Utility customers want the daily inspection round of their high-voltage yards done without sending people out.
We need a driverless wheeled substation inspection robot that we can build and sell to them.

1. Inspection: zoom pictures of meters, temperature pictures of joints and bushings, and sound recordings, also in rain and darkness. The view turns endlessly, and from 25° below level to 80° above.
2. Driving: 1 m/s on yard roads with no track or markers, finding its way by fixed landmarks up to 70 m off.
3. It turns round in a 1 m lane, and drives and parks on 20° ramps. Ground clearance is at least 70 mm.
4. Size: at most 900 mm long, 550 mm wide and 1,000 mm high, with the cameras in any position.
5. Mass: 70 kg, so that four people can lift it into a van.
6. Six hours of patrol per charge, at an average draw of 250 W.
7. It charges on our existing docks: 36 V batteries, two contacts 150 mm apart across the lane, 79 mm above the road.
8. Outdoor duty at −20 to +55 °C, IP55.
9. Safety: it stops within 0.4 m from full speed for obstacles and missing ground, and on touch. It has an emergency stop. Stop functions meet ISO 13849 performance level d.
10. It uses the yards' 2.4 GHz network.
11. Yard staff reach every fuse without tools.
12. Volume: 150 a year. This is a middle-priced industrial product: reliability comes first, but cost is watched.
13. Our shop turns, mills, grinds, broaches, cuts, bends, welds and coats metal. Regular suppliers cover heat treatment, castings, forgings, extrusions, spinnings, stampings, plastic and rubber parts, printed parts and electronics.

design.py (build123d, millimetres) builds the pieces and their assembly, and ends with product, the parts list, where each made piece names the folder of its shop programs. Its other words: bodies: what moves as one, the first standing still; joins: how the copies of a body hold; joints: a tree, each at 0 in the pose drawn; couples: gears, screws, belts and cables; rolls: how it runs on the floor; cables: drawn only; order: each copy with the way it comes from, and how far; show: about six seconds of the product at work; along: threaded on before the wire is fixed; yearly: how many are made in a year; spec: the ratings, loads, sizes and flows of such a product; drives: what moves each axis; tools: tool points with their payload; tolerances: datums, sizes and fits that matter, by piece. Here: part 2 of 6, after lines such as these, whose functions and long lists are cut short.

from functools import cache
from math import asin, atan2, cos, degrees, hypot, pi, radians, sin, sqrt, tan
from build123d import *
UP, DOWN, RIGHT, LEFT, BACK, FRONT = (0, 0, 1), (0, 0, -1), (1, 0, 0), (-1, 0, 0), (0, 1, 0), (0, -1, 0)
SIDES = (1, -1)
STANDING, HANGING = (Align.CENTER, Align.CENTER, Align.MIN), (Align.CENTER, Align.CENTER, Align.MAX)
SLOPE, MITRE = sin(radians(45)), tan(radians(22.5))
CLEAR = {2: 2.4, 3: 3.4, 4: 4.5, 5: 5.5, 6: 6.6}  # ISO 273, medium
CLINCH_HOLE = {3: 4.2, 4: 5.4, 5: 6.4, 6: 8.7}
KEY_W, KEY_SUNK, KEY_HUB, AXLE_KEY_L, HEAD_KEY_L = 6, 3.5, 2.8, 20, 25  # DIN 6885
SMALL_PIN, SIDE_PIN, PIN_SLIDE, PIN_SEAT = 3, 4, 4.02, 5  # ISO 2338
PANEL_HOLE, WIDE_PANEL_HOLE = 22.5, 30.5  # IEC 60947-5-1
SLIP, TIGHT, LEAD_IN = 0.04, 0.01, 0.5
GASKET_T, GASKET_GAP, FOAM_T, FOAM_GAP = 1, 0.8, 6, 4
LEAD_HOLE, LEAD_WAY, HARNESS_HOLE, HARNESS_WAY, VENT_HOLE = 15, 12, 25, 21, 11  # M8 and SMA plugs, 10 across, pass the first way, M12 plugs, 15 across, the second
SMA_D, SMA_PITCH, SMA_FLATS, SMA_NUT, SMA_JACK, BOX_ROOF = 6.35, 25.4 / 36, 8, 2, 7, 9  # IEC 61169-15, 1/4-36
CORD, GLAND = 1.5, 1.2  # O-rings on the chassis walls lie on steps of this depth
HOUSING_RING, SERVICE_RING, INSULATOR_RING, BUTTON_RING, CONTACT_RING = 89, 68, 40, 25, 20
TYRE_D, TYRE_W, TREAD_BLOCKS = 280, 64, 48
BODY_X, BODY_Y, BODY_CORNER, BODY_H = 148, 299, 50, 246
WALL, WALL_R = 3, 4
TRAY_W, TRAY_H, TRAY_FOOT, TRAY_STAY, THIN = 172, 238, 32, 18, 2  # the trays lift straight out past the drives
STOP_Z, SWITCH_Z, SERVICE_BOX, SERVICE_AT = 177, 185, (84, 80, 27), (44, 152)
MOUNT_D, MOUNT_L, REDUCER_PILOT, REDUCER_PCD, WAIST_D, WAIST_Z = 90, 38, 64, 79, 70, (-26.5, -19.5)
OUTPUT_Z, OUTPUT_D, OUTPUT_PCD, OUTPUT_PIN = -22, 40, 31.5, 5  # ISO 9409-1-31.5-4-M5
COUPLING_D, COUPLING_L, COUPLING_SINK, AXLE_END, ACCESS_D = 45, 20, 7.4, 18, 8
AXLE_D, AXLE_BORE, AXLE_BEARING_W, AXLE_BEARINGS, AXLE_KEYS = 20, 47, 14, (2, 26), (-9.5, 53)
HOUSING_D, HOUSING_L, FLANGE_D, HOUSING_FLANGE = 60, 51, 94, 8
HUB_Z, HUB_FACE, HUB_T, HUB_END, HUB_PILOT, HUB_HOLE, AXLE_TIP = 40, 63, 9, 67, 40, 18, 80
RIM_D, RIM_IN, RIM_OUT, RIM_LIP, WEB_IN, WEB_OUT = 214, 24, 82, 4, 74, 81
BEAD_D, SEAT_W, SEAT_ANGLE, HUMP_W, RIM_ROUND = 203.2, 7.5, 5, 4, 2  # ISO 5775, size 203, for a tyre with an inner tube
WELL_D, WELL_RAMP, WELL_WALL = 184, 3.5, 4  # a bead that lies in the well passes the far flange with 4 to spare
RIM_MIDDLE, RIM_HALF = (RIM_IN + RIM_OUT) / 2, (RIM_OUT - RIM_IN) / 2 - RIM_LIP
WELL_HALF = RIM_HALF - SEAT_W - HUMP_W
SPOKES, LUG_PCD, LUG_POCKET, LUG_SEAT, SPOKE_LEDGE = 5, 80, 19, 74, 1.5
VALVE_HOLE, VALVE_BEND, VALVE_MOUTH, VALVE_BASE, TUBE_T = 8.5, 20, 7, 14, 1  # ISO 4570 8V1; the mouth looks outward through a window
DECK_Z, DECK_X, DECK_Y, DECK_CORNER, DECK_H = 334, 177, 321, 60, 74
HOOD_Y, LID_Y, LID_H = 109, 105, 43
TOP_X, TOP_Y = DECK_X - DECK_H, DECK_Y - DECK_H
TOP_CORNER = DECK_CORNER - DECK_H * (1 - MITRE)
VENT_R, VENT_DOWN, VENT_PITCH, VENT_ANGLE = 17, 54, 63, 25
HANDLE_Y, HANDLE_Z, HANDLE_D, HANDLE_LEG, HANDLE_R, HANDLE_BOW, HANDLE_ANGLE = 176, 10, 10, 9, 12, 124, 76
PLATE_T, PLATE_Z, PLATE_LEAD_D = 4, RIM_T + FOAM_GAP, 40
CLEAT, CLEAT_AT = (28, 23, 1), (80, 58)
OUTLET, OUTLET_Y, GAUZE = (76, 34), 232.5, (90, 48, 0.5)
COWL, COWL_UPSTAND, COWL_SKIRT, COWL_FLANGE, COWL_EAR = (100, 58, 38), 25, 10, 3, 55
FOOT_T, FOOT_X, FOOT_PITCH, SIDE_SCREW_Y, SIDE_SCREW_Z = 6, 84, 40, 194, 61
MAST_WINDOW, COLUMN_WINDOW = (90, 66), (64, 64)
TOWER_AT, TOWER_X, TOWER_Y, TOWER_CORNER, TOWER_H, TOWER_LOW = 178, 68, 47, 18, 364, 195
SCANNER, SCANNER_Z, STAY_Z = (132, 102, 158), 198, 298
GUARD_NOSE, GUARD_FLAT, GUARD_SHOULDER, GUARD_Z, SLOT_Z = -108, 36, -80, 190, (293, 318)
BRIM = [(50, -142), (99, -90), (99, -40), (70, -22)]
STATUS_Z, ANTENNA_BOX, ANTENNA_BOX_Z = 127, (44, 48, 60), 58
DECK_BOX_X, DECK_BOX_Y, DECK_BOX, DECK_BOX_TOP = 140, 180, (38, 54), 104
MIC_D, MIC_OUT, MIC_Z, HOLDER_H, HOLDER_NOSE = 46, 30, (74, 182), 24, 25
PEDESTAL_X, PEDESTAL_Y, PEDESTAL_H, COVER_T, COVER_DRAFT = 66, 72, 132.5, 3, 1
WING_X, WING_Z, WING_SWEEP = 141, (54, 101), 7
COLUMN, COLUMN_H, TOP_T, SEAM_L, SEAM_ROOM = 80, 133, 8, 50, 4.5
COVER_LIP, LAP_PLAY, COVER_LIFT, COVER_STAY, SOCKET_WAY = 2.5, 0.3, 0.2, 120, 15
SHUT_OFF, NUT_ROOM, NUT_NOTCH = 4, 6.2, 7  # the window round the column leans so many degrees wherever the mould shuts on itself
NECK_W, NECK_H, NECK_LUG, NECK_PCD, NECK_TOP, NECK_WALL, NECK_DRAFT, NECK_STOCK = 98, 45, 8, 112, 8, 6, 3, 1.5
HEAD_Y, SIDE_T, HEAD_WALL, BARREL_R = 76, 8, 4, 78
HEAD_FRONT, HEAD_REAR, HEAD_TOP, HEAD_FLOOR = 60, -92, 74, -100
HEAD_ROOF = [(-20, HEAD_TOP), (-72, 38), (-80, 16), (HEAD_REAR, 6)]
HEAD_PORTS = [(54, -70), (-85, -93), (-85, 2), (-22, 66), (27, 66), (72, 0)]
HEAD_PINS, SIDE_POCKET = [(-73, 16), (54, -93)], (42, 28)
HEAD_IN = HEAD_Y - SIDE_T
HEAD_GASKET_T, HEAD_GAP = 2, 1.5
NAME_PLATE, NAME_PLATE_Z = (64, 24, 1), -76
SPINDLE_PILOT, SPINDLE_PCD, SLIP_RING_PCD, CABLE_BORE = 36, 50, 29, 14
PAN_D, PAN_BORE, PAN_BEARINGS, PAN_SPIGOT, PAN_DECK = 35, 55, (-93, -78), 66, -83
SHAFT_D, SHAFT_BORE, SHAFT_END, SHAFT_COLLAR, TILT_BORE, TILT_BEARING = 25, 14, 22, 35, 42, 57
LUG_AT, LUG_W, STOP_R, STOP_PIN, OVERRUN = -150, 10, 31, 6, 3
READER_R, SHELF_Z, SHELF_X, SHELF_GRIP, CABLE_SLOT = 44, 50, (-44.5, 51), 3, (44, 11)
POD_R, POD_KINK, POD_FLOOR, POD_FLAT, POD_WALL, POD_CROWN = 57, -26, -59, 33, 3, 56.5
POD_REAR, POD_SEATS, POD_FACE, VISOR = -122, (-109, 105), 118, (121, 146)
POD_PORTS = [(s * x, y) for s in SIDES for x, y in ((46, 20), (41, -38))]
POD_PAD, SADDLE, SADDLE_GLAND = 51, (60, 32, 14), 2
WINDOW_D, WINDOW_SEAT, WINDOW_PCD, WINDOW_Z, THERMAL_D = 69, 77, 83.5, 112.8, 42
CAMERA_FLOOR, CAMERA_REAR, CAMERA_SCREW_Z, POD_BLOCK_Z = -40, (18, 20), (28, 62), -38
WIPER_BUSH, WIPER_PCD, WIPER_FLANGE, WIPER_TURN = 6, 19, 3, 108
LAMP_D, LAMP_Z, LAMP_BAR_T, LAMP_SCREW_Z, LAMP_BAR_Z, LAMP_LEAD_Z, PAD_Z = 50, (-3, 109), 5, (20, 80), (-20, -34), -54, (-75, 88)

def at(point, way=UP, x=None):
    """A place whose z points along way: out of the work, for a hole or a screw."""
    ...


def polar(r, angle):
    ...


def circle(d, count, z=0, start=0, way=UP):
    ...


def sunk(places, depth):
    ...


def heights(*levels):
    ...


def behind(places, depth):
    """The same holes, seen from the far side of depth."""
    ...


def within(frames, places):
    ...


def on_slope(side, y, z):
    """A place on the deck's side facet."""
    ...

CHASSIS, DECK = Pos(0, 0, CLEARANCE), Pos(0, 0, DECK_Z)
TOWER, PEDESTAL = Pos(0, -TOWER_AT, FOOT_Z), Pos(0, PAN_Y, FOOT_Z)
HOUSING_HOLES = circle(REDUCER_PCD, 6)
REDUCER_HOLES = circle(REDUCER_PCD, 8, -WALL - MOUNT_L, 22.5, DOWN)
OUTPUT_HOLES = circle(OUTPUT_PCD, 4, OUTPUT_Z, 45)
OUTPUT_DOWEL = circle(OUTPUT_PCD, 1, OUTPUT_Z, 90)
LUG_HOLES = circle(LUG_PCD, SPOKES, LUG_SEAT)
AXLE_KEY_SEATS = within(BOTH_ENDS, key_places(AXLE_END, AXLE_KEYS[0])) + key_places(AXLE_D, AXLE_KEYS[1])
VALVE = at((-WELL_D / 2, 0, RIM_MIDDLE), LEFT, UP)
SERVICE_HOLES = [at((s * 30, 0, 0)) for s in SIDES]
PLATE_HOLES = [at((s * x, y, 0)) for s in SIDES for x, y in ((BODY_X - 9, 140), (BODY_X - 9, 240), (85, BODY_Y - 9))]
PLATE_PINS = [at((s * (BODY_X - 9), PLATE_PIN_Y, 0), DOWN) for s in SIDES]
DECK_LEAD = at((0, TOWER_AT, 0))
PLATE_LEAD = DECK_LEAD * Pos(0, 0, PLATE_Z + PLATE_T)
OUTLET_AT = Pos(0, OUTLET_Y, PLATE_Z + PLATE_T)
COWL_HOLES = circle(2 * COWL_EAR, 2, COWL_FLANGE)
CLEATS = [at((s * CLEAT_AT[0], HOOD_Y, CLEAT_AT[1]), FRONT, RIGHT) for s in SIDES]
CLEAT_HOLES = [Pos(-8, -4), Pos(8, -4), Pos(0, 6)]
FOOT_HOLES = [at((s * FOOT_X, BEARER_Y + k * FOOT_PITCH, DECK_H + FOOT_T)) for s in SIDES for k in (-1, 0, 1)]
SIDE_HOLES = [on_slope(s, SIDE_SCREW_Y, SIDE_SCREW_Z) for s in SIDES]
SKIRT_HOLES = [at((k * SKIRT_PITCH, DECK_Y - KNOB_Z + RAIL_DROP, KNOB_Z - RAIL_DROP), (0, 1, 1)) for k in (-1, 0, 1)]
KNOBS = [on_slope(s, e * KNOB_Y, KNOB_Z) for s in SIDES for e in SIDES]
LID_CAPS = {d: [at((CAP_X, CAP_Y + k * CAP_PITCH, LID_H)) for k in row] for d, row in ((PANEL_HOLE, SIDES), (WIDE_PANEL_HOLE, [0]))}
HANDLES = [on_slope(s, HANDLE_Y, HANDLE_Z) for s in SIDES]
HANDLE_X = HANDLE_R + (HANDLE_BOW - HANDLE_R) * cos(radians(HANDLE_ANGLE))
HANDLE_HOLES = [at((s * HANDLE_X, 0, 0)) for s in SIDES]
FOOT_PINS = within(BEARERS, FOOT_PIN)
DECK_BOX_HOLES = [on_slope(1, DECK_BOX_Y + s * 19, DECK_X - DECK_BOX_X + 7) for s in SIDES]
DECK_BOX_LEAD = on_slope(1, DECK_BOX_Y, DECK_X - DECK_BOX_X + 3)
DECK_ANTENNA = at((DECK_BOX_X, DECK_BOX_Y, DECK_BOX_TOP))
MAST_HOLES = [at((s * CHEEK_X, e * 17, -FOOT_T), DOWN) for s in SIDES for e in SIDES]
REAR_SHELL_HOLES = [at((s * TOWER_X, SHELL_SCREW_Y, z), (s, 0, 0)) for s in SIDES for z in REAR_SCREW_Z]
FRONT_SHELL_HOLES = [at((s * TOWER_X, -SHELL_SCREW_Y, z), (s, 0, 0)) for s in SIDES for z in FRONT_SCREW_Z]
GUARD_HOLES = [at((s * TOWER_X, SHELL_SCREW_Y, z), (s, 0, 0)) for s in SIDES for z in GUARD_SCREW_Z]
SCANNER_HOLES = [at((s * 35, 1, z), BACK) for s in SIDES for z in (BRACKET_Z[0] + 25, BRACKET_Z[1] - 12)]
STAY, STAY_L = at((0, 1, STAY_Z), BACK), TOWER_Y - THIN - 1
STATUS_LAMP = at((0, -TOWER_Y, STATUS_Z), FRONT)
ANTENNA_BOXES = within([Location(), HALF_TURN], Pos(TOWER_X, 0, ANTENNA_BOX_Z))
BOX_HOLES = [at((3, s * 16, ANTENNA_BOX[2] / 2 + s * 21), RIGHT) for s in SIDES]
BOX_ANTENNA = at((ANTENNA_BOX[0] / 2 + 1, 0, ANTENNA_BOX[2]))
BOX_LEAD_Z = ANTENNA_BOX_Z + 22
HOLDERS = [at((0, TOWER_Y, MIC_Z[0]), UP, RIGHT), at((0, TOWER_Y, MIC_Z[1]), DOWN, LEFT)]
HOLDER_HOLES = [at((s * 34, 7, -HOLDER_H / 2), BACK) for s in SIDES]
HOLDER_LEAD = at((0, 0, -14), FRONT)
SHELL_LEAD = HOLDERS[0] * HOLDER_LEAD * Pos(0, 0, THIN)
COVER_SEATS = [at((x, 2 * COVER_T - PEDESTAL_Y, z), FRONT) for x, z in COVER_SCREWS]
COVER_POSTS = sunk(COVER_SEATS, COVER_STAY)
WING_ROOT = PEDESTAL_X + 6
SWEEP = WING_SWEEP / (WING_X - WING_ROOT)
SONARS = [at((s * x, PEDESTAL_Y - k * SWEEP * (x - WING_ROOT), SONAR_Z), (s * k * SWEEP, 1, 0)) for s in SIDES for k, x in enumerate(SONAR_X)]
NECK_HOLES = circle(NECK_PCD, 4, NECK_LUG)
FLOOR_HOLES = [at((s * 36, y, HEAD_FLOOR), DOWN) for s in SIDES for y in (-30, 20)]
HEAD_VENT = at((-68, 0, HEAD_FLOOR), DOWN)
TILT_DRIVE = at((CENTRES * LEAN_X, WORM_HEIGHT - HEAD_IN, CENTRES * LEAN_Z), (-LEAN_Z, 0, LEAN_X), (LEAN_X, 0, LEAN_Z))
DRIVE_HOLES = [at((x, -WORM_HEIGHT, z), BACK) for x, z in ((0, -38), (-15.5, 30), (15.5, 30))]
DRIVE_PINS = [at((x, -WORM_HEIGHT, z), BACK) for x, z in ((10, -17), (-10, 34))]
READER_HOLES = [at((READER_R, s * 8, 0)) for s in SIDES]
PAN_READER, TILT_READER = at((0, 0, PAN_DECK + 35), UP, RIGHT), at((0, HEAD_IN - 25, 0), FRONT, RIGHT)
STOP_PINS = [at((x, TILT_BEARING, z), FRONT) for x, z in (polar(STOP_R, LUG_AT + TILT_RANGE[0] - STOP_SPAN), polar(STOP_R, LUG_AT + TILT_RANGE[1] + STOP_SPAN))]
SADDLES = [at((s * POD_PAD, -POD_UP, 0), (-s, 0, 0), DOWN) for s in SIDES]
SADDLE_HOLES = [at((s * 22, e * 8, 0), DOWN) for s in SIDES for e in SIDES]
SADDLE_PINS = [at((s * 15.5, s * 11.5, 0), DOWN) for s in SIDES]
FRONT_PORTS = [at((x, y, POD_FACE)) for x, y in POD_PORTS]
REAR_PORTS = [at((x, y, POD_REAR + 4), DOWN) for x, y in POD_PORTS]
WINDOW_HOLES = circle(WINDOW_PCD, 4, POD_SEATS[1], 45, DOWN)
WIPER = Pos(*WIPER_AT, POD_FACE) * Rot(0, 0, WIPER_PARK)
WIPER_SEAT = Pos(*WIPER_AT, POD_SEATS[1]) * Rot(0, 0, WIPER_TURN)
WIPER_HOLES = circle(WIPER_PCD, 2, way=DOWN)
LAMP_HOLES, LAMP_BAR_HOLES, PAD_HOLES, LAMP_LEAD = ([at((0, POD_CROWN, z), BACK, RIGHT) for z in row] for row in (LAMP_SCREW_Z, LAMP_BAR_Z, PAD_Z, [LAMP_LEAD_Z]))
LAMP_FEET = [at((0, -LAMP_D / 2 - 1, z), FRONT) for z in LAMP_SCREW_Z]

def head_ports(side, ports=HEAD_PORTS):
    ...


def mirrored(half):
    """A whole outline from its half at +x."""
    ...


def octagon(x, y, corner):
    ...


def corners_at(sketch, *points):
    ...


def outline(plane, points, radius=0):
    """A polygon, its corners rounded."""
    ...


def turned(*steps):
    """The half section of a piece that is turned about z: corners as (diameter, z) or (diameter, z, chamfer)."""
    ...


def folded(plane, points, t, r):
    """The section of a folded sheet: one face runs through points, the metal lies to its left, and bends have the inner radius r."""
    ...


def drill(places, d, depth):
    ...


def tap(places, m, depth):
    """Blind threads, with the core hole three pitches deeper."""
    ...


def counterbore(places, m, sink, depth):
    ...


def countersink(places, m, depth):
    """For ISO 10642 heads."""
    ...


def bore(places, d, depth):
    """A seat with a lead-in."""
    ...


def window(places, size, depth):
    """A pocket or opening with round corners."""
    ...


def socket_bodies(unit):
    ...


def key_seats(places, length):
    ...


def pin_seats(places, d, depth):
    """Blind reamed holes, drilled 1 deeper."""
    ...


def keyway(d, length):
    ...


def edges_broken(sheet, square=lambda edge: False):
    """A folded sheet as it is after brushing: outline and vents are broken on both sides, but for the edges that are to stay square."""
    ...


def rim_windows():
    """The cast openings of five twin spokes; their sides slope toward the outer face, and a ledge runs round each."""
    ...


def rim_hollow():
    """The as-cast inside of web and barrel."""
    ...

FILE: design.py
def rim_section():
    """Each bead sits on a taper between a rounded flange and a hump."""
    toe = RIM_HALF - SEAT_W
    half = [(RIM_D, RIM_HALF), (BEAD_D, RIM_HALF), (BEAD_D - 2 * SEAT_W * tan(radians(SEAT_ANGLE)), toe), (BEAD_D + 0.4, toe - HUMP_W / 2),
            (BEAD_D - 2, WELL_HALF), (WELL_D, WELL_HALF - WELL_RAMP)]
    bed = [(d, RIM_MIDDLE - z) for d, z in half] + [(d, RIM_MIDDLE + z) for d, z in reversed(half)]
    section = turned((HUB_PILOT, HUB_FACE, LEAD_IN), (FLANGE_D + 2, HUB_FACE), *rim_hollow(), (RIM_D, RIM_IN, 1), *bed,
                     (RIM_D, RIM_OUT, 1.5), (RIM_D - 8, RIM_OUT), (RIM_D - 10, WEB_OUT), (HUB_PILOT, WEB_OUT, LEAD_IN))
    with BuildSketch(Plane.XZ) as rounded:
        add(Plane.XZ.to_local_coords(section))
        fillet(corners_at(rounded, *[(d / 2, z) for d, z in bed]), RIM_ROUND)
    return rounded.sketch


def rim_blank():
    with BuildPart() as blank:
        revolve(rim_section(), Axis.Z)
    return blank.part


def make_rim():
    with BuildPart() as rim:
        add(rim_blank())
        rim_windows()
        drill(circle(LUG_PCD, SPOKES, WEB_OUT), LUG_POCKET, WEB_OUT - LUG_SEAT)
        drill(LUG_HOLES, CLEAR[6], LUG_SEAT - HUB_FACE)
        drill(circle(68, SPOKES, WEB_OUT, 180 / SPOKES), 4.5, 5)
        drill(circle(52, 1, WEB_OUT, 180 / SPOKES), 6, 3)  # for prising the cap off
        drill(sunk([VALVE], -1), VALVE_HOLE, WELL_WALL + 2)
    return rim.part


def make_hub_cap():
    with BuildPart() as cap:
        revolve(turned((34, WEB_OUT - 8), (HUB_PILOT + 0.08, WEB_OUT - 8, LEAD_IN), (HUB_PILOT + 0.08, WEB_OUT), (50, WEB_OUT), (50, WEB_OUT + 3, 1.5),
                       (0, WEB_OUT + 3), (0, WEB_OUT + 0.5), (34, WEB_OUT + 0.5)), Axis.Z)
    return cap.part


def tyre_inside():
    """Half of the casing's inside, from the crown to a bead: radius and height."""
    r, w = TYRE_D / 2, TYRE_W / 2
    return [(r - 10, 0), (r - 16, w - 7), (RIM_D / 2 + 2, w - 7), (RIM_D / 2 - 2, RIM_HALF - 7)]


def make_inner_tube():
    """Blown up against casing and well. It holds the air, so neither the casting nor the beads need to"""
    half = [*tyre_inside(), (BEAD_D / 2, WELL_HALF), (WELL_D / 2, WELL_HALF - WELL_RAMP - 0.5)]
    with BuildPart() as tube:
        with BuildSketch(Plane.XZ) as section:
            Polygon(*half, *[(x, -z) for x, z in reversed(half[1:])], align=None)
            fillet(section.vertices(), 2 * TUBE_T)
            offset(amount=-TUBE_T, mode=Mode.SUBTRACT)
        revolve(axis=Axis.Z)
        drill([at((-WELL_D / 2 - TUBE_T, 0, 0), LEFT)], VALVE_BASE, 2 * TUBE_T)
    return tube.part


def make_tyre():
    """About its middle plane, with five staggered rows of tread blocks and a rib round each sidewall."""
    # The beads' grip is drawn as an overlap with their seats, without the bead wires
    r, w, bead = TYRE_D / 2, TYRE_W / 2, RIM_HALF
    with BuildPart() as tyre:
        with BuildSketch(Plane.XZ) as section:
            half = [*tyre_inside(), (BEAD_D / 2 - 1, bead - 7), (BEAD_D / 2 - 0.5, bead - RIM_ROUND), (BEAD_D / 2 + 1.5, bead), (RIM_D / 2 + 0.5, bead),
                    (RIM_D / 2 + 0.5, w - 3), (r - 21, w + 0.5), (r - 7, w - 5), (r - 3.5, 0)]
            Polygon(*half, *[(x, -z) for x, z in reversed(half[1:-1])], align=None)
            fillet(corners_at(section, (r - 7, w - 5), (r - 7, 5 - w)), 10)
            fillet(corners_at(section, (r - 21, w), (r - 21, -w)), 25)
            with Locations([(r - 15, s * (w - 2.2)) for s in SIDES]):
                Circle(1)
        revolve(axis=Axis.Z)
        blocks = []
        for z, drop, lean, shift, wide in ((0, 0.2, 0, 0, 5.5), (11, 1, 7, 0.5, 5.5), (-11, 1, -7, 0.5, 5.5), (23, 4.5, 24, 0, 6.5), (-23, 4.5, -24, 0, 6.5)):
            out, side = polar(1, lean)
            block = outline(Plane((r - drop, 0, z), BACK, (out, 0, side)), mirrored([(2, -wide), (7, 2.5 - wide), (7, wide - 2.5), (2, wide)]))
            block = extrude(block, -7, mode=Mode.PRIVATE)
            blocks += [block.rotate(Axis.Z, (k + shift) * 360 / TREAD_BLOCKS) for k in range(TREAD_BLOCKS)]
        add(blocks)
    return tyre.part


# ---------------------------------------------------------------- deck

def hood(antenna_box):
    """The top and five facets folded from one blank. Each vent is a half-round tab pushed in."""
    # The hips are welded and dressed before coating, and are drawn as closed seams
    back = 2 * THIN * MITRE
    top = mirrored([(TOP_X - back, HOOD_Y), (TOP_X - back, TOP_Y - TOP_CORNER - back * MITRE), (TOP_X - TOP_CORNER - back * MITRE, TOP_Y - back)])
    slant, spread, relief = DECK_H / SLOPE, SLOPE * MITRE, 1
    vents = ((), (0,), (-VENT_PITCH, 0, VENT_PITCH), (0,), ())
    with BuildPart() as shell:
        extrude(outline(Plane.XY.offset(DECK_H), top), -THIN)
        for k, row in enumerate(vents):
            a, b = Vector(*top[k], DECK_H), Vector(*top[k + 1], DECK_H)
            along, half = (b - a).normalized(), (b - a).length / 2
            out = along.cross(Vector(UP))
            first, last = -half + relief * (k > 0), half - relief * (k < 4)
            bend = Plane((a + b) / 2 + along * last, out, -along)
            extrude(folded(bend, [(back + 4 * SLOPE, -4 * SLOPE), (back, 0), (-1, 0)], THIN, THIN), last - first)
            facet = Plane((a + b) / 2 + out * back, along, out + Vector(UP))
            hip = [(half - relief, -3), (half - relief, -4), (half + 5 * spread, -5), (half + slant * spread, -slant)]
            square = [(half, -3), (half, 2 - slant), (half - 2, -slant)]
            extrude(outline(facet, (hip if k < 4 else square) + [(-x, y) for x, y in reversed(hip if k > 0 else square)]), -THIN)
            for x in row:
                vent(facet.shift_origin(facet.from_local_coords((x, -VENT_DOWN))))
        drill(sunk(FOOT_HOLES, FOOT_T), CLEAR[6], THIN)
        drill(sunk(FOOT_PINS, FOOT_T), CLEAR[5], THIN)
        drill(SIDE_HOLES + SKIRT_HOLES, 5, THIN)
        drill(within(HANDLES, HANDLE_HOLES), CLEAR[5], THIN)
        drill(sunk([DECK_LEAD], -DECK_H), 50, THIN)
        if antenna_box:
            drill(DECK_BOX_HOLES, CLINCH_HOLE[4], THIN)
            drill([DECK_BOX_LEAD], LEAD_HOLE, THIN)
    return shell.part


def vent(plane):
    """A half-round opening above the plane's x axis, and its tab, bent inward about that axis."""
    tab, back = VENT_R - THIN, 2 * THIN * tan(radians(VENT_ANGLE / 2))
    with BuildSketch(plane) as opening:
        Circle(VENT_R)
        Rectangle(2 * VENT_R, VENT_R, align=(Align.CENTER, Align.MAX), mode=Mode.SUBTRACT)
        Rectangle(2 * VENT_R, 4, align=(Align.CENTER, Align.MAX))
    extrude(opening.sketch, -THIN, mode=Mode.SUBTRACT)
    run, fall = polar(back + 1, -VENT_ANGLE)
    extrude(folded(Plane(plane.origin, plane.y_dir, plane.x_dir), [(run - 2, fall), (-2, 0), (-5, 0)], THIN, THIN), tab, both=True)
    with BuildSketch(plane.location * Pos(0, run - 2, fall) * Rot(-VENT_ANGLE, 0, 0)) as leaf:
        Circle(tab)
        Rectangle(2 * tab, tab, align=(Align.CENTER, Align.MAX), mode=Mode.SUBTRACT)
    extrude(leaf.sketch, -THIN)


def make_front_hood():
    return edges_broken(hood(True))


def make_rear_hood():
    return edges_broken(hood(False))


def folded_lid():
    with BuildPart() as lid:
        extrude(folded(Plane.XZ, mirrored([(DECK_X, 0), (DECK_X - LID_H, LID_H)]), THIN, THIN), LID_Y, both=True)
        fillet([e for e in lid.edges() if e.center().Z < 0 and e.length < 2 * THIN], 4)
        drill(KNOBS, 7, THIN)
        for d, places in LID_CAPS.items():
            drill(places, d, THIN)
    return lid.part


def make_lid():
    return edges_broken(folded_lid())


def make_handle():
    with BuildPart() as handle:
        with BuildLine(Plane.XZ) as path:
            run = Line((-HANDLE_X, 0), (-HANDLE_X, HANDLE_LEG))
            knee = (HANDLE_X - HANDLE_R + polar(HANDLE_R, HANDLE_ANGLE)[0], HANDLE_LEG + polar(HANDLE_R, HANDLE_ANGLE)[1])
            for point in ((-knee[0], knee[1]), knee, (HANDLE_X, HANDLE_LEG)):
                run = TangentArc(run @ 1, point, tangent=run % 1)
            Line(run @ 1, (HANDLE_X, 0))
        with BuildSketch(Pos(-HANDLE_X, 0, 0)):
            Circle(HANDLE_D / 2)
        sweep(path=path.wire())
        tap(behind(HANDLE_HOLES, 0), 5, HANDLE_LEG)
    return handle.part


def make_star_knob():
    """Five lobes, with an M5 stud."""
    with BuildPart() as knob:
        with BuildSketch(Plane.XY.offset(12)) as star:
            Circle(18)
            with PolarLocations(23, 5):
                Circle(9.5, mode=Mode.SUBTRACT)
            fillet(star.vertices(), 3)
        extrude(amount=11)
        chamfer(knob.edges().group_by(Axis.Z)[-1], 1.5)
        Cylinder(7, 12, align=STANDING)
        Cylinder(2.5, 12, align=HANGING)
    return knob.part


def make_upper_plate():
    """Closes an end bay; its inner edge stands up as the bulkhead that shows above the lid."""
    reach, top = DECK_X - THIN / SLOPE - 1, DECK_H - THIN - 0.5
    with BuildPart() as plate:
        extrude(folded(Plane.YZ, [(HOOD_Y, top), (HOOD_Y, PLATE_Z), (BODY_Y - 1, PLATE_Z)], PLATE_T, 5), BODY_X - 1, both=True)
        extrude(outline(Plane.XY, octagon(BODY_X - 1, BODY_Y - 1, BODY_CORNER), 6), DECK_H, mode=Mode.INTERSECT)
        extrude(outline(Plane.XZ, mirrored([(reach, 0), (reach - top, top)])), -BODY_Y, mode=Mode.INTERSECT)
        drill(sunk(PLATE_HOLES, -PLATE_Z - PLATE_T), CLEAR[4], PLATE_T)
        drill([PLATE_LEAD], PLATE_LEAD_D, PLATE_T)
        drill(sunk(PLATE_PINS, PLATE_Z), PIN_SLIDE, PLATE_T)
        window([OUTLET_AT], OUTLET, PLATE_T)
        drill(sunk(within(OUTLET_AT, COWL_HOLES), COWL_FLANGE) + within(CLEATS, CLEAT_HOLES), 4, PLATE_T)
    return plate.part


def make_outlet_cowl():
    """The bay's air rises in the upstand and leaves under the skirt. Water from the hood's vents runs off roof and plate"""
    wide, deep, high = COWL
    with BuildPart() as cowl:
        with BuildSketch(Plane.XY.offset(COWL_SKIRT)):
            RectangleRounded(wide, deep, 10)
        extrude(amount=high - COWL_SKIRT)
        window(heights(high - THIN), (wide - 2 * THIN, deep - 2 * THIN), high)
        with Locations(heights(COWL_SKIRT)):
            Box(wide - THIN, THIN, high - COWL_SKIRT, align=STANDING)
            Box(THIN, deep - THIN, high - COWL_SKIRT, align=STANDING)
        with BuildSketch():
            RectangleRounded(OUTLET[0] + 2 * THIN, OUTLET[1] + 2 * THIN, 10)
        extrude(amount=COWL_UPSTAND)
        with BuildSketch():
            RectangleRounded(OUTLET[0] + 12, OUTLET[1] + 12, 14)
            SlotCenterToCenter(2 * COWL_EAR, 12)
        extrude(amount=COWL_FLANGE)
        window(heights(high - THIN), OUTLET, high)
        drill(COWL_HOLES, CLEAR[4], COWL_FLANGE)
    return cowl.part


def make_bulkhead_cleat():
    with BuildPart() as cleat:
        with BuildSketch():
            RectangleRounded(*CLEAT[:2], 2)
        extrude(amount=CLEAT[2])
        drill(behind(CLEAT_HOLES, 0), CLEAR[4], CLEAT[2])
    return cleat.part


def foot_plate(mast):
    """Two dowels here and two under the upper plate bring scanner and cameras back to their aim after a bay was open."""
    with BuildPart() as plate:
        plan = mirrored([(TOP_X, HOOD_Y + 2), (TOP_X, TOP_Y - TOP_CORNER), (TOP_X - TOP_CORNER, TOP_Y)])
        extrude(outline(Plane.XY.offset(DECK_H), plan, 3), FOOT_T)
        countersink(FOOT_HOLES, 5, FOOT_T)
        drill(FOOT_PINS, SIDE_PIN, FOOT_T)
        window(sunk([DECK_LEAD], -DECK_H - FOOT_T), MAST_WINDOW if mast else COLUMN_WINDOW, FOOT_T)
        if mast:
            countersink(within(Pos(0, TOWER_AT, DECK_H + FOOT_T), MAST_HOLES), 5, FOOT_T)
        else:
            drill(within(DECK.inverse() * PEDESTAL, circle(NECK_PCD, 4)), SOCKET_WAY, FOOT_T)  # a straight way to the neck's nuts
    return plate.part


def make_tower_foot():
    return foot_plate(True)


def make_pedestal_foot():
    return foot_plate(False)


# ---------------------------------------------------------------- tower

def shell_section(way):
    half = [(TOWER_X, 0.2), (TOWER_X, TOWER_Y - TOWER_CORNER), (TOWER_X - TOWER_CORNER, TOWER_Y)]
    return folded(Plane.XY, [(way * x, way * y) for x, y in mirrored(half)], THIN, THIN)


def antenna_notches():
    drill([at((s * TOWER_X, 0, BOX_LEAD_Z), (s, 0, 0)) for s in SIDES], LEAD_HOLE + 3, THIN)


def rear_shell():
    with BuildPart() as shell:
        extrude(shell_section(1), TOWER_H - 0.5)
        drill(REAR_SHELL_HOLES + GUARD_HOLES + sunk([STAY], 1 - TOWER_Y) + sunk(within(ANTENNA_BOXES, BOX_HOLES), 3), 5, THIN)
        drill(sunk(within(HOLDERS, HOLDER_HOLES), 7), CLINCH_HOLE[4], THIN)
        drill([SHELL_LEAD], LEAD_HOLE, THIN)
        antenna_notches()
    return shell.part


def make_rear_shell():
    return edges_broken(rear_shell())


def make_front_shell():
    with BuildPart() as shell:
        extrude(shell_section(-1), TOWER_LOW)
        drill(FRONT_SHELL_HOLES + sunk(within(ANTENNA_BOXES, BOX_HOLES), 3), 5, THIN)
        drill([STATUS_LAMP], PANEL_HOLE, THIN)
        antenna_notches()
    return shell.part


def guard_line():
    return mirrored([(TOWER_X + THIN, TOWER_Y - TOWER_CORNER), (TOWER_X + THIN, GUARD_SHOULDER), (GUARD_FLAT, GUARD_NOSE)])[::-1]


def make_guard_skirt():
    """The guard below the scan slot; its two rear posts carry the crown."""
    with BuildPart() as skirt:
        extrude(folded(Plane.XY.offset(GUARD_Z), guard_line(), THIN, THIN), SLOT_Z[1] - GUARD_Z)
        tail = TOWER_Y - TOWER_CORNER
        for x in (TOWER_X, -TOWER_X - THIN):
            extrude(outline(Plane.YZ.offset(x), [(-30, GUARD_Z), (0, GUARD_Z - 15), (tail, GUARD_Z - 15), (tail, GUARD_Z)]), THIN)
        slot = [(GUARD_NOSE - 10, SLOT_Z[0]), (-28, SLOT_Z[0]), (-28, TOWER_H), (GUARD_NOSE - 10, TOWER_H)]
        extrude(outline(Plane.YZ, slot, 3), 2 * TOWER_X, both=True, mode=Mode.SUBTRACT)
        drill(sunk(GUARD_HOLES, -THIN), 5, THIN)
    return skirt.part


def make_guard_crown():
    with BuildPart() as crown:
        extrude(folded(Plane.XY.offset(SLOT_Z[1]), guard_line(), THIN, THIN), TOWER_H - SLOT_Z[1])
        drill(sunk(GUARD_HOLES, -THIN), 5, THIN)
    return crown.part


def make_guard_cap():
    with BuildPart() as cap:
        plan = guard_line() + mirrored([(TOWER_X + THIN - TOWER_CORNER, TOWER_Y)])
        extrude(outline(Plane.XY, plan, 2 * THIN), THIN)
    return cap.part


def make_guard_brim():
    with BuildPart() as brim:
        with BuildSketch() as plan:
            Polygon(*mirrored(BRIM[:-1] + [(BRIM[-1][0] + 3, BRIM[-1][1])]), align=None)
            fillet(corners_at(plan, *mirrored(BRIM[:-1])), 4)
        extrude(amount=THIN)
        extrude(outline(Plane.XY, guard_line(), 2 * THIN), THIN, mode=Mode.SUBTRACT)
    return brim.part


def antenna_seat(place):
    """A hole through a box's roof, over a pocket that keeps the socket from turning"""
    drill([place], 7, BOX_ROOF)
    with BuildSketch(*sunk([place], BOX_ROOF)) as pocket:
        RegularPolygon(SMA_FLATS / 2 + 0.2, 6, major_radius=False)
    extrude(pocket.sketch, SMA_NUT, mode=Mode.SUBTRACT)


def make_antenna_box():
    """Open toward the tower."""
    out, wide, high = ANTENNA_BOX
    with BuildPart() as box:
        Box(out, wide, high, align=(Align.MIN, Align.CENTER, Align.MIN))
        chamfer(box.edges().filter_by(Axis.Z).group_by(Axis.X)[-1], 7)
        fillet([e for e in box.edges() if e.center().X > 1], 1.5)
        with Locations((0, 0, 4)):
            Box(out - 5, 19, high - 4 - BOX_ROOF, align=(Align.MIN, Align.CENTER, Align.MIN), mode=Mode.SUBTRACT)
        with Locations((0, 0, high / 2)):
            Box(out - 10, wide - 7, 28, align=(Align.MIN, Align.CENTER, Align.CENTER), mode=Mode.SUBTRACT)
        counterbore(sunk(BOX_HOLES, 3 - out), 4, out - 3, out)
        antenna_seat(BOX_ANTENNA)
    return box.part


def make_deck_box():
    """The third antenna's box, open toward the facet that it stands on."""
    facet = Plane(on_slope(1, 0, 0))
    with BuildPart() as box:
        with Locations(DECK_ANTENNA):
            Box(*DECK_BOX, DECK_BOX_TOP, align=HANGING)
        fillet(box.edges(), 2)
        with Locations(sunk([DECK_ANTENNA], BOX_ROOF)):
            Box(DECK_BOX[0] - 7, 24, DECK_BOX_TOP, align=HANGING, mode=Mode.SUBTRACT)
            Box(DECK_BOX[0] - 7, DECK_BOX[1] - 7, 16, align=HANGING, mode=Mode.SUBTRACT)
        split(bisect_by=facet)
        counterbore(sunk(DECK_BOX_HOLES, -50), 4, 43, 50)
        antenna_seat(DECK_ANTENNA)
    return box.part


def make_antenna():
    """A whip with a loading coil; its base screws on the socket and covers the nut."""
    coil = [(d, 36 + 2.5 * k) for k, d in enumerate([2, 5.5] * 5 + [2])]
    with BuildPart() as antenna:
        revolve(turned((0, 9), (SMA_D, 9), (SMA_D, SMA_NUT + 0.5), (12, SMA_NUT + 0.5), (12, 0), (28, 0), (28, 3, 1), (18, 3), (18, 14, 2),
                       (10, 14), (4, 33), *coil, (2, 174), (5, 175), (5, 181, 1), (0, 181)), Axis.Z)
    return antenna.part


def make_antenna_socket():
    with BuildPart() as adapter:
        with BuildSketch(Plane.XY.offset(-BOX_ROOF)):
            RegularPolygon(SMA_FLATS / 2, 6, major_radius=False)
        extrude(amount=SMA_NUT)
        revolve(turned((0, -BOX_ROOF - SMA_JACK), (SMA_D, -BOX_ROOF - SMA_JACK), (SMA_D, 8, LEAD_IN), (0, 8)), Axis.Z)
    return adapter.part


def make_microphone_holder():
    with BuildPart() as holder:
        extrude(outline(Plane.XY, mirrored([(45, 0), (45, 12), (20, MIC_OUT + HOLDER_NOSE)]), 3), -HOLDER_H)
        split(bisect_by=Plane((0, MIC_OUT + HOLDER_NOSE - 3, -HOLDER_H), z_dir=(0, -2, 1)))  # turns the rising battery aside
        drill([at((0, MIC_OUT, 0))], MIC_D - 5.6, 6)
        drill([at((0, MIC_OUT, 0))], 28, HOLDER_H - 3)
        drill([HOLDER_LEAD], LEAD_WAY, MIC_OUT)
        drill([HOLDER_LEAD], LEAD_HOLE + 2.5, 2)
        counterbore(sunk(HOLDER_HOLES, -40), 4, 40, 47)
    return holder.part

def make_microphone():
    long = MIC_Z[1] - MIC_Z[0]
    ribs = [(MIC_D - 2 * (k % 2), 10 + 2 * k) for k in range(long // 2 - 6)]
    with BuildPart() as microphone:
        revolve(turned((0, -6), (MIC_D - 6, -6), (MIC_D - 6, 0), (MIC_D + 4, 0), (MIC_D + 4, 8), *ribs, (MIC_D, long), (MIC_D - 6, long), (MIC_D - 6, long + 6), (0, long + 6)), Axis.Z)
        drill(heights(10), 16, 16)
        socket_bodies("Microphone")
    return microphone.part


def make_scanner():
    """Hung upside down, its conical window level with the guard's slot."""
    wide, deep, high = SCANNER
    with BuildPart() as scanner:
        with BuildSketch(Plane.XY.offset(SCANNER_Z)) as plan:
            with Locations((0, -2)):
                Rectangle(wide, deep, align=(Align.CENTER, Align.MAX))
            fillet(plan.vertices().group_by(Axis.Y)[0], 56)
        extrude(amount=high)
        with Locations((0, -26, SCANNER_Z + 70)):
            Box(wide, deep, 70, align=(Align.CENTER, Align.MAX, Align.MIN), mode=Mode.SUBTRACT)
        with Locations((0, -48, SCANNER_Z + 70)):
            Cone(44, 34, 70, align=STANDING)
        drill(sunk(SCANNER_HOLES, WALL), 5, 9)
        drill(sunk([STAY], WALL), 4, 8)
        socket_bodies("Laser scanner")
    return scanner.part


def make_status_lamp():
    with BuildPart() as lamp:
        revolve(turned((0, -24), (22, -24), (22, 0), (46, 0), (46, 16), (0, 16)), Axis.Z)
        fillet(lamp.edges().sort_by(Axis.Z)[-1], 11)
        socket_bodies("Status lamp")
    return lamp.part


def make_stop_button():
    with BuildPart() as button:
        revolve(turned((0, -36), (22, -36), (22, 0), (BUTTON_RING, 0), (BUTTON_RING, GLAND), (29, GLAND), (29, 8),
                       (20, 8), (20, 14), (38, 16), (38, 25, 3), (0, 25)), Axis.Z)
    return button.part


def make_key_switch():
    with BuildPart() as switch:
        revolve(turned((0, -36), (22, -36), (22, 0), (BUTTON_RING, 0), (BUTTON_RING, GLAND), (40, GLAND), (40, 5, 2), (26, 5), (24, 11, 1.5), (0, 11)), Axis.Z)
        with BuildSketch(Plane.XY.offset(GLAND)):
            RectangleRounded(48, 48, 3)
        extrude(amount=1.5)
        drill(heights(11), 15, 1)
        with Locations((0, 0, 11)):
            Box(9, 2, 8, align=HANGING, mode=Mode.SUBTRACT)
    return switch.part


def make_service_box():
    wide, high, deep = SERVICE_BOX
    with BuildPart() as box:
        with BuildSketch():
            RectangleRounded(wide - 4, high - 4, 4)
        extrude(amount=10)
        with BuildSketch(Plane.XY.offset(10)):
            RectangleRounded(wide, high, 6)
        extrude(amount=deep - 10)
        fillet(box.edges().group_by(Axis.Z)[-1], 3)
        with Locations((wide / 2, 0, 12)):
            Box(8, 26, 14)
        drill(behind(SERVICE_HOLES, 0), 4, 10)
        revolve(turned((SERVICE_RING, 0), (SERVICE_RING + 4, 0), (SERVICE_RING + 4, GLAND), (SERVICE_RING, GLAND)), Axis.Z, mode=Mode.SUBTRACT)
    return box.part


# ---------------------------------------------------------------- pedestal

def cover_outline(way, inset, radius=0):
    """The cross-shaped section at the seam."""
    x, wing, low, high = PEDESTAL_X - inset, WING_X - inset, WING_Z[0] + inset, WING_Z[1] - inset
    cross = mirrored([(x, inset), (x, low), (wing, low), (wing, high), (x, high), (x, PEDESTAL_H - inset)])
    return outline(Plane((0, 0, 0), (-way, 0, 0), (0, way, 0)), cross, radius)


def cover_form(way, inset):
    """One half of the body, or of the room inside it, with draft from the seam."""
    deep = PEDESTAL_Y - inset
    with BuildPart() as form:
        extrude(cover_outline(way, inset), deep, taper=COVER_DRAFT)
        if way > 0:
            for s in SIDES:
                split(bisect_by=Plane((s * WING_ROOT, deep, 0), z_dir=(-s * SWEEP, -1, 0)))
        seam = form.faces().sort_by(Axis((0, 0, 0), (0, way, 0)))[0].edges()
        fillet([e for e in form.edges() if e not in seam and abs(abs(e.center().X) - WING_ROOT) > 0.1], 1.5 if inset else 3)
    return form.part


def cover_lap(way):
    """What the lip of the rear half encloses, or the rebate of the front one."""
    with BuildPart() as lap:
        extrude(cover_outline(-1, (COVER_T + way * LAP_PLAY) / 2, 2.2), COVER_LIP - way * LAP_PLAY / 2, taper=3 * COVER_DRAFT)
    return lap.part


def window_edge(x, near, far):
    """An edge of the column's window that ends at (x, far), and opens toward the seam."""
    return [(x + (far - near) * tan(radians(SHUT_OFF)), near), (x, far)]


def column_window(way, past=0):
    """The way through floor and roof, carried on so far past them: snug on the column's corners, clear of its seams and, in the roof, of the neck's nuts."""
    side, seam, nut = COLUMN / 2, SEAM_L / 2 + 3, NECK_PCD / 2 + NUT_ROOM
    room = side + SEAM_ROOM
    corner = window_edge(room, -COVER_LIP, seam) + window_edge(side, seam, side) + window_edge(seam, side, room)
    notches = window_edge(nut, -COVER_LIP, NUT_NOTCH) + window_edge(NUT_NOTCH, NUT_NOTCH, nut)
    with BuildPart() as opening:
        for half, depth in ((corner, PEDESTAL_H + past), (notches, 2 * COVER_T)):
            extrude(outline(Plane.XY.offset(PEDESTAL_H + past), mirrored([(x, way * y) for x, y in half])), depth + past, DOWN)
    return opening.part


def pedestal_cover(way):
    """A moulded shell, lapped at the seam. The screws draw floor and roof of both halves tight on the column."""
    # The crush ribs, 0.3 high, on which they grip it aren't drawn
    outside, room, opening, lap = cover_form(way, 0), cover_form(way, COVER_T), column_window(way), cover_lap(way)
    with BuildPart() as cover:
        add(outside)
        add(lap, mode=Mode.ADD if way > 0 else Mode.SUBTRACT)
        add(room, mode=Mode.SUBTRACT)
        if way > 0:
            extrude(room.faces().sort_by(Axis.Y)[0], COVER_LIP, mode=Mode.SUBTRACT)
            root = COVER_POSTS[0].position.Y + 1 - PEDESTAL_Y
            post = revolve(turned((5, 0), (9, 0), (9.4, root), (4.6, root), (5, -8)), Axis.Z, mode=Mode.PRIVATE)
            add([(place * post) & outside for place in COVER_POSTS])
            drill([at(p.position + (0, 2, 0), BACK) for p in SONARS], PANEL_HOLE + 0.3, 3 * COVER_T)
        else:
            with Locations(COVER_SEATS):
                Cone(6, 7, 2 * COVER_T - 1, align=STANDING)
            with Locations(sunk(COVER_SEATS, -COVER_T)):
                Cone(4.2, 4.5, COVER_T, align=STANDING, mode=Mode.SUBTRACT)
            drill(sunk(COVER_SEATS, -COVER_T), 5, COVER_T)
        add(opening, mode=Mode.SUBTRACT)
    return cover.part


def make_front_cover():
    return pedestal_cover(-1)


def make_rear_cover():
    return pedestal_cover(1)


def make_pedestal_top():
    with BuildPart() as plate:
        extrude(outline(Plane.XY, octagon(PEDESTAL_X - 3, PEDESTAL_Y - 4, 12), 3), TOP_T)
        drill(circle(NECK_PCD, 4, TOP_T), CLEAR[6], TOP_T)
        window(heights(TOP_T), COLUMN_WINDOW, TOP_T)
    return plate.part


def make_sonar():
    with BuildPart() as sonar:
        revolve(turned((0, -16), (22, -16), (22, 0), (27, 0), (27, 3, 1), (19, 3), (18, 2), (0, 2)), Axis.Z)
        socket_bodies("Ultrasonic sensor")
    return sonar.part


def neck_casting(stock=0):
    """The outside of the square neck with its four ribbed lugs; the top keeps its milling stock, the foot so much."""
    lug = NECK_PCD / 2 + 8
    foot = Plane.XY.offset(-stock)
    grown = 2 * stock * tan(radians(NECK_DRAFT))
    with BuildPart() as neck:
        with BuildSketch(foot):
            RectangleRounded(NECK_W + grown, NECK_W + grown, 12 + grown / 2)
        extrude(amount=stock + NECK_H + NECK_STOCK, taper=NECK_DRAFT)
        fillet(neck.edges().group_by(Axis.Z)[-1], 6)
        for turn in (0, 90):
            flange = mirrored([(38, -NECK_W / 2), (20, 3 - lug), (7, -lug)])[::-1] + mirrored([(38, NECK_W / 2), (20, lug - 3), (7, lug)])
            extrude(outline(foot.rotated((0, 0, turn)), flange, 3), NECK_LUG + 1.5 + stock, taper=NECK_DRAFT)
            for s in SIDES:
                with BuildSketch(Rot(0, 0, turn) * Pos(s * 16, 0, NECK_LUG)):
                    RectangleRounded(5, 2 * lug - 8, 1.5)
                with BuildSketch(Rot(0, 0, turn) * Pos(s * 16, 0, NECK_H - 12)):
                    RectangleRounded(3.4, NECK_W - 5, 1.5)
                loft()
    return neck.part


def neck_room(below=0):
    """The cored hollow, carried on so far below the foot."""
    grown = 2 * below * tan(radians(NECK_DRAFT))
    wide = NECK_W - 2 * NECK_WALL + grown
    with BuildPart() as room:
        with BuildSketch(Plane.XY.offset(-below)):
            RectangleRounded(wide, wide, 8 + grown / 2)
        extrude(amount=NECK_H - NECK_TOP - 1 + below, taper=NECK_DRAFT)
        fillet(room.edges().group_by(Axis.Z)[-1], 4)
    return room.part


def make_neck():
    casting, room = neck_casting(), neck_room()
    with BuildPart() as neck:
        add(casting)
        add(room, mode=Mode.SUBTRACT)
        split(bisect_by=Plane.XY.offset(NECK_H), keep=Keep.BOTTOM)
        bore([at((0, 0, NECK_H))], SPINDLE_PILOT, NECK_H)
        drill(sunk(NECK_HOLES, -2), 12, 2)
        drill(NECK_HOLES, 6, NECK_LUG)  # M6: the screws are set in the loose neck, and stand out below as studs
        counterbore(circle(SPINDLE_PCD, 4, NECK_H - NECK_TOP - 1, 45, DOWN), 5, 1, NECK_TOP + 1)
    return neck.part


# ---------------------------------------------------------------- head

def head_section(y, hollow=False):
    """The housing's outline in the plane at y: a barrel in front, a box below and behind. Hollow, it has its ports and the shelf's two ribs."""
    crease, brow = (HEAD_FRONT, -sqrt(BARREL_R**2 - HEAD_FRONT**2)), (sqrt(BARREL_R**2 - HEAD_TOP**2), HEAD_TOP)
    with BuildSketch(Plane.XZ.offset(-y)) as section:
        with BuildLine():
            Polyline(brow, *HEAD_ROOF, (HEAD_REAR, HEAD_FLOOR), (HEAD_FRONT, HEAD_FLOOR), crease)
            ThreePointArc(crease, (BARREL_R, 0), brow)
        make_face()
        fillet(section.vertices(), 6.5)
        if hollow:
            outside = section.sketch_local
            offset(amount=-HEAD_WALL, mode=Mode.SUBTRACT)
            with Locations(HEAD_PORTS + HEAD_PINS):
                Circle(5)
            with Locations([(x - s * (6 - SHELF_GRIP), SHELF_Z + THIN / 2) for x, s in zip(SHELF_X, SIDES)]):
                Rectangle(12, 7)
            add(outside, mode=Mode.INTERSECT)
    return section.sketch


def head_profile(y):
    """The extruded section, with the grooves that the board's shelf slides in."""
    plane = Plane.XZ.offset(-y)
    with BuildSketch(plane) as profile:
        add(plane.to_local_coords(head_section(y, hollow=True)))
        with Locations((sum(SHELF_X) / 2, SHELF_Z + THIN / 2)):
            Rectangle(SHELF_X[1] - SHELF_X[0] + 0.8, THIN + 0.3, mode=Mode.SUBTRACT)
    return profile.sketch


def make_head_shell():
    """A length of extrusion."""
    half = HEAD_IN - HEAD_GAP
    with BuildPart() as shell:
        extrude(head_profile(half), 2 * half)
        tap(sunk(head_ports(1) + head_ports(-1), SIDE_T + HEAD_GAP), 4, 10)
        drill([at((0, 0, HEAD_FLOOR), DOWN)], PAN_SPIGOT + 0.2, HEAD_WALL)
        drill(FLOOR_HOLES, CLEAR[5], HEAD_WALL)
        drill([HEAD_VENT], VENT_HOLE, HEAD_WALL)
        pin_seats(sunk(head_ports(1, HEAD_PINS) + head_ports(-1, HEAD_PINS), SIDE_T + HEAD_GAP), SIDE_PIN, 7)
    return shell.part


def make_name_plate():
    return make_slab(NAME_PLATE, 1.5)


def side_plate(side):
    """Two dowels set each plate on the shell. The encoder side is the head's door: its bearing is a sliding fit and stays on the shaft."""
    inward = at((0, side * TILT_BEARING, 0), (0, -side, 0))
    with BuildPart() as plate:
        extrude(head_section(side * HEAD_Y), side * SIDE_T)
        with Locations(inward):
            Cylinder(STOP_R + 7 if side > 0 else TILT_BORE / 2 + 5, HEAD_IN - TILT_BEARING, align=HANGING)
        bore([inward], TILT_BORE + side * TIGHT, 9)
        drill([inward], 37, 17)
        drill([inward], SHAFT_D + 1, HEAD_Y - TILT_BEARING)
        counterbore(head_ports(side), 4, 4.5, SIDE_T)
        high = SIDE_POCKET[side < 0]
        window([at((-15, side * HEAD_IN, HEAD_FLOOR + 14 + high / 2), (0, -side, 0), RIGHT)], (122, high), SIDE_T - 3.5)
        pin_seats(behind(head_ports(side, HEAD_PINS), SIDE_T), PIN_SLIDE, PIN_SEAT - 0.5)
        if side > 0:
            drill(STOP_PINS, STOP_PIN, 12.5)
            drill(STOP_PINS, STOP_PIN - 0.2, 13.5)
            tap(sunk(within(TILT_READER, READER_HOLES), 25), 3, 4.8)
        else:
            drill(within(TILT_DRIVE, DRIVE_HOLES), 4, SIDE_T)
            pin_seats(within(TILT_DRIVE, DRIVE_PINS), SMALL_PIN, PIN_SEAT)
    return plate.part


def make_drive_side_plate():
    return side_plate(-1)


def make_encoder_side_plate():
    return side_plate(1)


# ---------------------------------------------------------------- pods

def pod_section(z, grow=0, radius=4):
    """Round above, cut off below; grow moves the outline outward."""
    r, floor = POD_R + grow, POD_FLOOR - grow
    lean = Vector(POD_R - POD_FLAT, POD_KINK - POD_FLOOR).get_angle(Vector(0, 1))
    kink, flat = POD_KINK - grow * tan(radians(lean / 2)), POD_FLAT + grow * tan(radians(45 - lean / 2))
    with BuildSketch(Plane.XY.offset(z)) as section:
        with BuildLine():
            Polyline(*mirrored([(r, 0), (r, kink), (flat, floor)]))
            ThreePointArc((-r, 0), (0, r), (r, 0))
        make_face()
        fillet([v for v in section.vertices() if v.Y < -1], radius)
    return section.sketch


def pod_ring(z, side=0):
    """The tube's section with its four screw ports; given the side of the saddle, also its pad, the crown strip and the tray's two ledges."""
    outside, room = pod_section(0, radius=6), pod_section(0, -POD_WALL, 3)
    with BuildSketch(Plane.XY.offset(z)) as section:
        add(outside)
        add(room, mode=Mode.SUBTRACT)
        for x, y in POD_PORTS:
            with Locations(Pos(x * 1.04, y * 1.04) * Rot(0, 0, Vector(x, y).get_signed_angle(Vector(1, 0)))):
                SlotOverall(12, 8)
        if side:
            with Locations((side * (POD_PAD + 2.5), -7)):
                Rectangle(5, 50)
            with Locations([(s * 22, CAMERA_FLOOR - THIN - 0.3) for s in SIDES]):
                Rectangle(3, 15, align=(Align.CENTER, Align.MAX))
            with Locations((0, POD_CROWN - 3)):
                Rectangle(16, 6)
        add(outside, mode=Mode.INTERSECT)
        with Locations((0, POD_CROWN)):
            Rectangle(POD_R, 2, align=(Align.CENTER, Align.MIN), mode=Mode.SUBTRACT)
    return section.sketch


def pod_tube(k):
    """A length of extrusion: 0 for the zoom camera, 1 (turned end for end) for the thermal camera."""
    rear, front = POD_SEATS[0] + GASKET_GAP, POD_SEATS[1] - GASKET_GAP
    with BuildPart() as tube:
        extrude(pod_ring(rear, SIDES[k]), front - rear)
        tap([at((x, y, z), way) for x, y in POD_PORTS for z, way in ((rear, DOWN), (front, UP))], 3, 9)
        drill(behind([SADDLES[k]], POD_R - POD_PAD), SHAFT_END + 0.5, POD_R - POD_PAD)
        drill(sunk(within(SADDLES[k], SADDLE_HOLES), POD_PAD - POD_R), CLEAR[4], POD_R - POD_PAD)
        drill(sunk(within(SADDLES[k], SADDLE_PINS), POD_PAD - POD_R), SMALL_PIN, POD_R - POD_PAD)
        drill(PAD_HOLES[:k + 1], 3, 6)
        if not k:
            drill(LAMP_BAR_HOLES, 4, 6)
            drill(LAMP_LEAD, LEAD_WAY, 6)
    return tube.part


def make_zoom_tube():
    return pod_tube(0)


def make_thermal_tube():
    return pod_tube(1)


def front_cap(wiper):
    """The window plate, with a skirt over the tube and a visor that is cut back toward the bottom."""
    seat, top, bottom = POD_SEATS[1], POD_R + 3, POD_FLOOR - 3
    with BuildPart() as cap:
        extrude(pod_section(seat - 4, 3, 8), VISOR[1] - seat + 4)
        extrude(pod_section(seat, 0.4, 6.4), -4, mode=Mode.SUBTRACT)
        extrude(pod_section(POD_FACE, -0.5, 6.5), VISOR[1] - POD_FACE, mode=Mode.SUBTRACT)
        split(bisect_by=Plane((0, top, VISOR[1]), z_dir=(0, VISOR[1] - VISOR[0], bottom - top)))
        bore([at((0, 0, seat), DOWN)], WINDOW_SEAT, POD_FACE - 2 - seat)
        drill([at((0, 0, POD_FACE))], WINDOW_D, 2)
        counterbore(FRONT_PORTS, 3, 4, POD_FACE - seat)
        tap(WINDOW_HOLES, 3, 8)
        if wiper:
            drill([WIPER], WIPER_BUSH, POD_FACE - seat)
            tap(within(WIPER_SEAT, WIPER_HOLES), 3, 8)
    return cap.part


def make_zoom_cap():
    return front_cap(True)


def make_thermal_cap():
    return front_cap(False)


def make_rear_cap():
    seat = POD_SEATS[0]
    with BuildPart() as cap:
        extrude(pod_section(POD_REAR, 3, 8), seat + 4 - POD_REAR)
        extrude(pod_section(seat, 0.4, 6.4), 4, mode=Mode.SUBTRACT)
        extrude(pod_section(POD_REAR, -1, 6.5), 4, mode=Mode.SUBTRACT)
        drill([at((0, 0, seat))], 86, 5)
        counterbore(REAR_PORTS, 3, 1, seat - POD_REAR - 4)
    return cap.part


def stepped_pane():
    """The half section of a pane whose face lies flush with the cap."""
    return [(WINDOW_SEAT - 3, WINDOW_Z), (WINDOW_SEAT - 3, WINDOW_Z + 2), (WINDOW_D - 1.5, WINDOW_Z + 2), (WINDOW_D - 1.5, POD_FACE, 0.3)]


def make_zoom_window():
    with BuildPart() as window:
        revolve(turned((0, WINDOW_Z), *stepped_pane(), (0, POD_FACE)), Axis.Z)
    return window.part


def make_window_bezel():
    with BuildPart() as bezel:
        revolve(turned((THERMAL_D + 10, WINDOW_Z, 0.3), *stepped_pane(), (THERMAL_D, POD_FACE, 0.5), (THERMAL_D, POD_FACE - 2), (THERMAL_D + 10, POD_FACE - 2)), Axis.Z)
    return bezel.part


def make_lamp():
    rear, front = LAMP_Z
    with BuildPart() as lamp:
        revolve(turned((0, rear - 10), (9, rear - 10), (9, rear), (LAMP_D, rear, 2), (LAMP_D, rear + 10), (LAMP_D - 2, rear + 10), (LAMP_D - 2, front - 16),
                       (LAMP_D, front - 16), (LAMP_D, front, 1.5), (LAMP_D - 9, front), (LAMP_D - 9, front - 3), (0, front - 3)), Axis.Z)
        with Locations((0, -LAMP_D / 2 - 1, sum(LAMP_SCREW_Z) / 2)):
            Box(14, 4, 76, align=(Align.CENTER, Align.MIN, Align.CENTER))
        drill(circle(20, 3, front - 3, 90), 14, 2)
        drill(LAMP_FEET, 4, 9)
    return lamp.part


def make_lamp_bar():
    with BuildPart() as bar:
        with BuildSketch(at((0, POD_CROWN, (LAMP_BAR_Z[1] + LAMP_SCREW_Z[1]) / 2), BACK, RIGHT)):
            RectangleRounded(16, LAMP_SCREW_Z[1] - LAMP_BAR_Z[1] + 18, 3)
        extrude(amount=LAMP_BAR_T)
        countersink(behind(LAMP_HOLES, 0), 4, LAMP_BAR_T)
        drill(behind(LAMP_BAR_HOLES, 0), CLEAR[4], LAMP_BAR_T)
    return bar.part


def make_pod_pad():
    """The seat for a sun shield."""
    with BuildPart() as pad:
        with BuildSketch():
            RectangleRounded(14, 18, 2)
        extrude(amount=3)
        countersink([at((0, 0, 3))], 3, 3)
    return pad.part


# ---------------------------------------------------------------- made pieces inside the chassis and tower

def make_reducer_mount():
    """One bore takes the reducer's pilot at one end and the axle housing's spigot at the other."""
    rear, (low, high) = -WALL - MOUNT_L, WAIST_Z
    with BuildPart() as mount:
        revolve(turned((REDUCER_PILOT, rear, LEAD_IN), (MOUNT_D, rear, LEAD_IN), (MOUNT_D, low), (WAIST_D, low), (WAIST_D, high), (MOUNT_D, high),
                       (MOUNT_D, -WALL, LEAD_IN), (REDUCER_PILOT, -WALL, LEAD_IN)), Axis.Z)
        tap(sunk(HOUSING_HOLES, WALL), 5, 11)
        tap(REDUCER_HOLES, 4, 9.5)
    return mount.part


def make_axle_housing():
    seat, groove = AXLE_BORE - TIGHT, AXLE_BEARINGS[1] + AXLE_BEARING_W
    with BuildPart() as housing:
        revolve(turned((COUPLING_D + 3, -9, LEAD_IN), (REDUCER_PILOT - SLIP, -9, 1), (REDUCER_PILOT - SLIP, 0), (HOUSING_RING, 0), (HOUSING_RING, GLAND),
                       (FLANGE_D, GLAND, LEAD_IN), (FLANGE_D, HOUSING_FLANGE, LEAD_IN), (HOUSING_D, HOUSING_FLANGE, 2), (HOUSING_D, HOUSING_L, 1), (seat, HOUSING_L, 1),
                       (seat, groove + 2), (49.5, groove + 2), (49.5, groove + 0.15), (seat, groove + 0.15),  # DIN 472
                       (seat, AXLE_BEARINGS[0]), (41, AXLE_BEARINGS[0]), (41, -1), (COUPLING_D + 3, -1)), Axis.Z)
        drill(sunk(HOUSING_HOLES, -HOUSING_FLANGE), CLEAR[5], HOUSING_FLANGE)
    return housing.part


def make_stub_axle():
    inner, outer = AXLE_BEARINGS
    with BuildPart() as axle:
        revolve(turned((0, OUTPUT_Z + 1), (AXLE_END - SLIP, OUTPUT_Z + 1, 1), (AXLE_END - SLIP, inner - 1), (AXLE_D, inner - 1, LEAD_IN), (AXLE_D, inner + AXLE_BEARING_W),
                       (26, inner + AXLE_BEARING_W), (26, outer), (AXLE_D, outer), (AXLE_D, HUB_Z), (AXLE_D - SLIP, HUB_Z + 1), (AXLE_D - SLIP, HUB_END - 2, LEAD_IN),
                       (13.7, HUB_END - 2), (13.7, HUB_END + 2), (16, HUB_END + 2), (16, AXLE_TIP, 1), (0, AXLE_TIP)), Axis.Z)  # M16 x 1.5
        key_seats(AXLE_KEY_SEATS, AXLE_KEY_L)
    return axle.part


def make_coupling():
    end = OUTPUT_Z + COUPLING_L
    with BuildPart() as coupling:
        revolve(turned((AXLE_END, OUTPUT_Z), (OUTPUT_D, OUTPUT_Z), (OUTPUT_D, OUTPUT_Z - 2, LEAD_IN), (COUPLING_D, OUTPUT_Z - 2), (COUPLING_D, end, LEAD_IN), (AXLE_END, end, LEAD_IN)), Axis.Z)
        counterbore(sunk(OUTPUT_HOLES, -COUPLING_L), 5, COUPLING_SINK, COUPLING_L)
        drill(behind(OUTPUT_DOWEL, 0), OUTPUT_PIN + 0.02, COUPLING_L)
        Box(AXLE_END + 2 * KEY_HUB, KEY_W, -2 * OUTPUT_Z, mode=Mode.SUBTRACT)  # two keys: 51 MPa at the rated torque
    return coupling.part


def make_hub():
    with BuildPart() as hub:
        revolve(turned((AXLE_D, HUB_Z, LEAD_IN), (32, HUB_Z, 2), (32, HUB_FACE - HUB_T, 1.5), (FLANGE_D, HUB_FACE - HUB_T, 1), (FLANGE_D, HUB_FACE, LEAD_IN),
                       (HUB_PILOT - SLIP, HUB_FACE), (HUB_PILOT - SLIP, HUB_END, LEAD_IN), (AXLE_D, HUB_END, LEAD_IN)), Axis.Z)
        drill(circle(LUG_PCD, SPOKES, HUB_FACE), 6, HUB_T)
        drill(circle(64, SPOKES, HUB_FACE, 180 / SPOKES), HUB_HOLE, HUB_T)
        keyway(AXLE_D, HUB_END)
    return hub.part
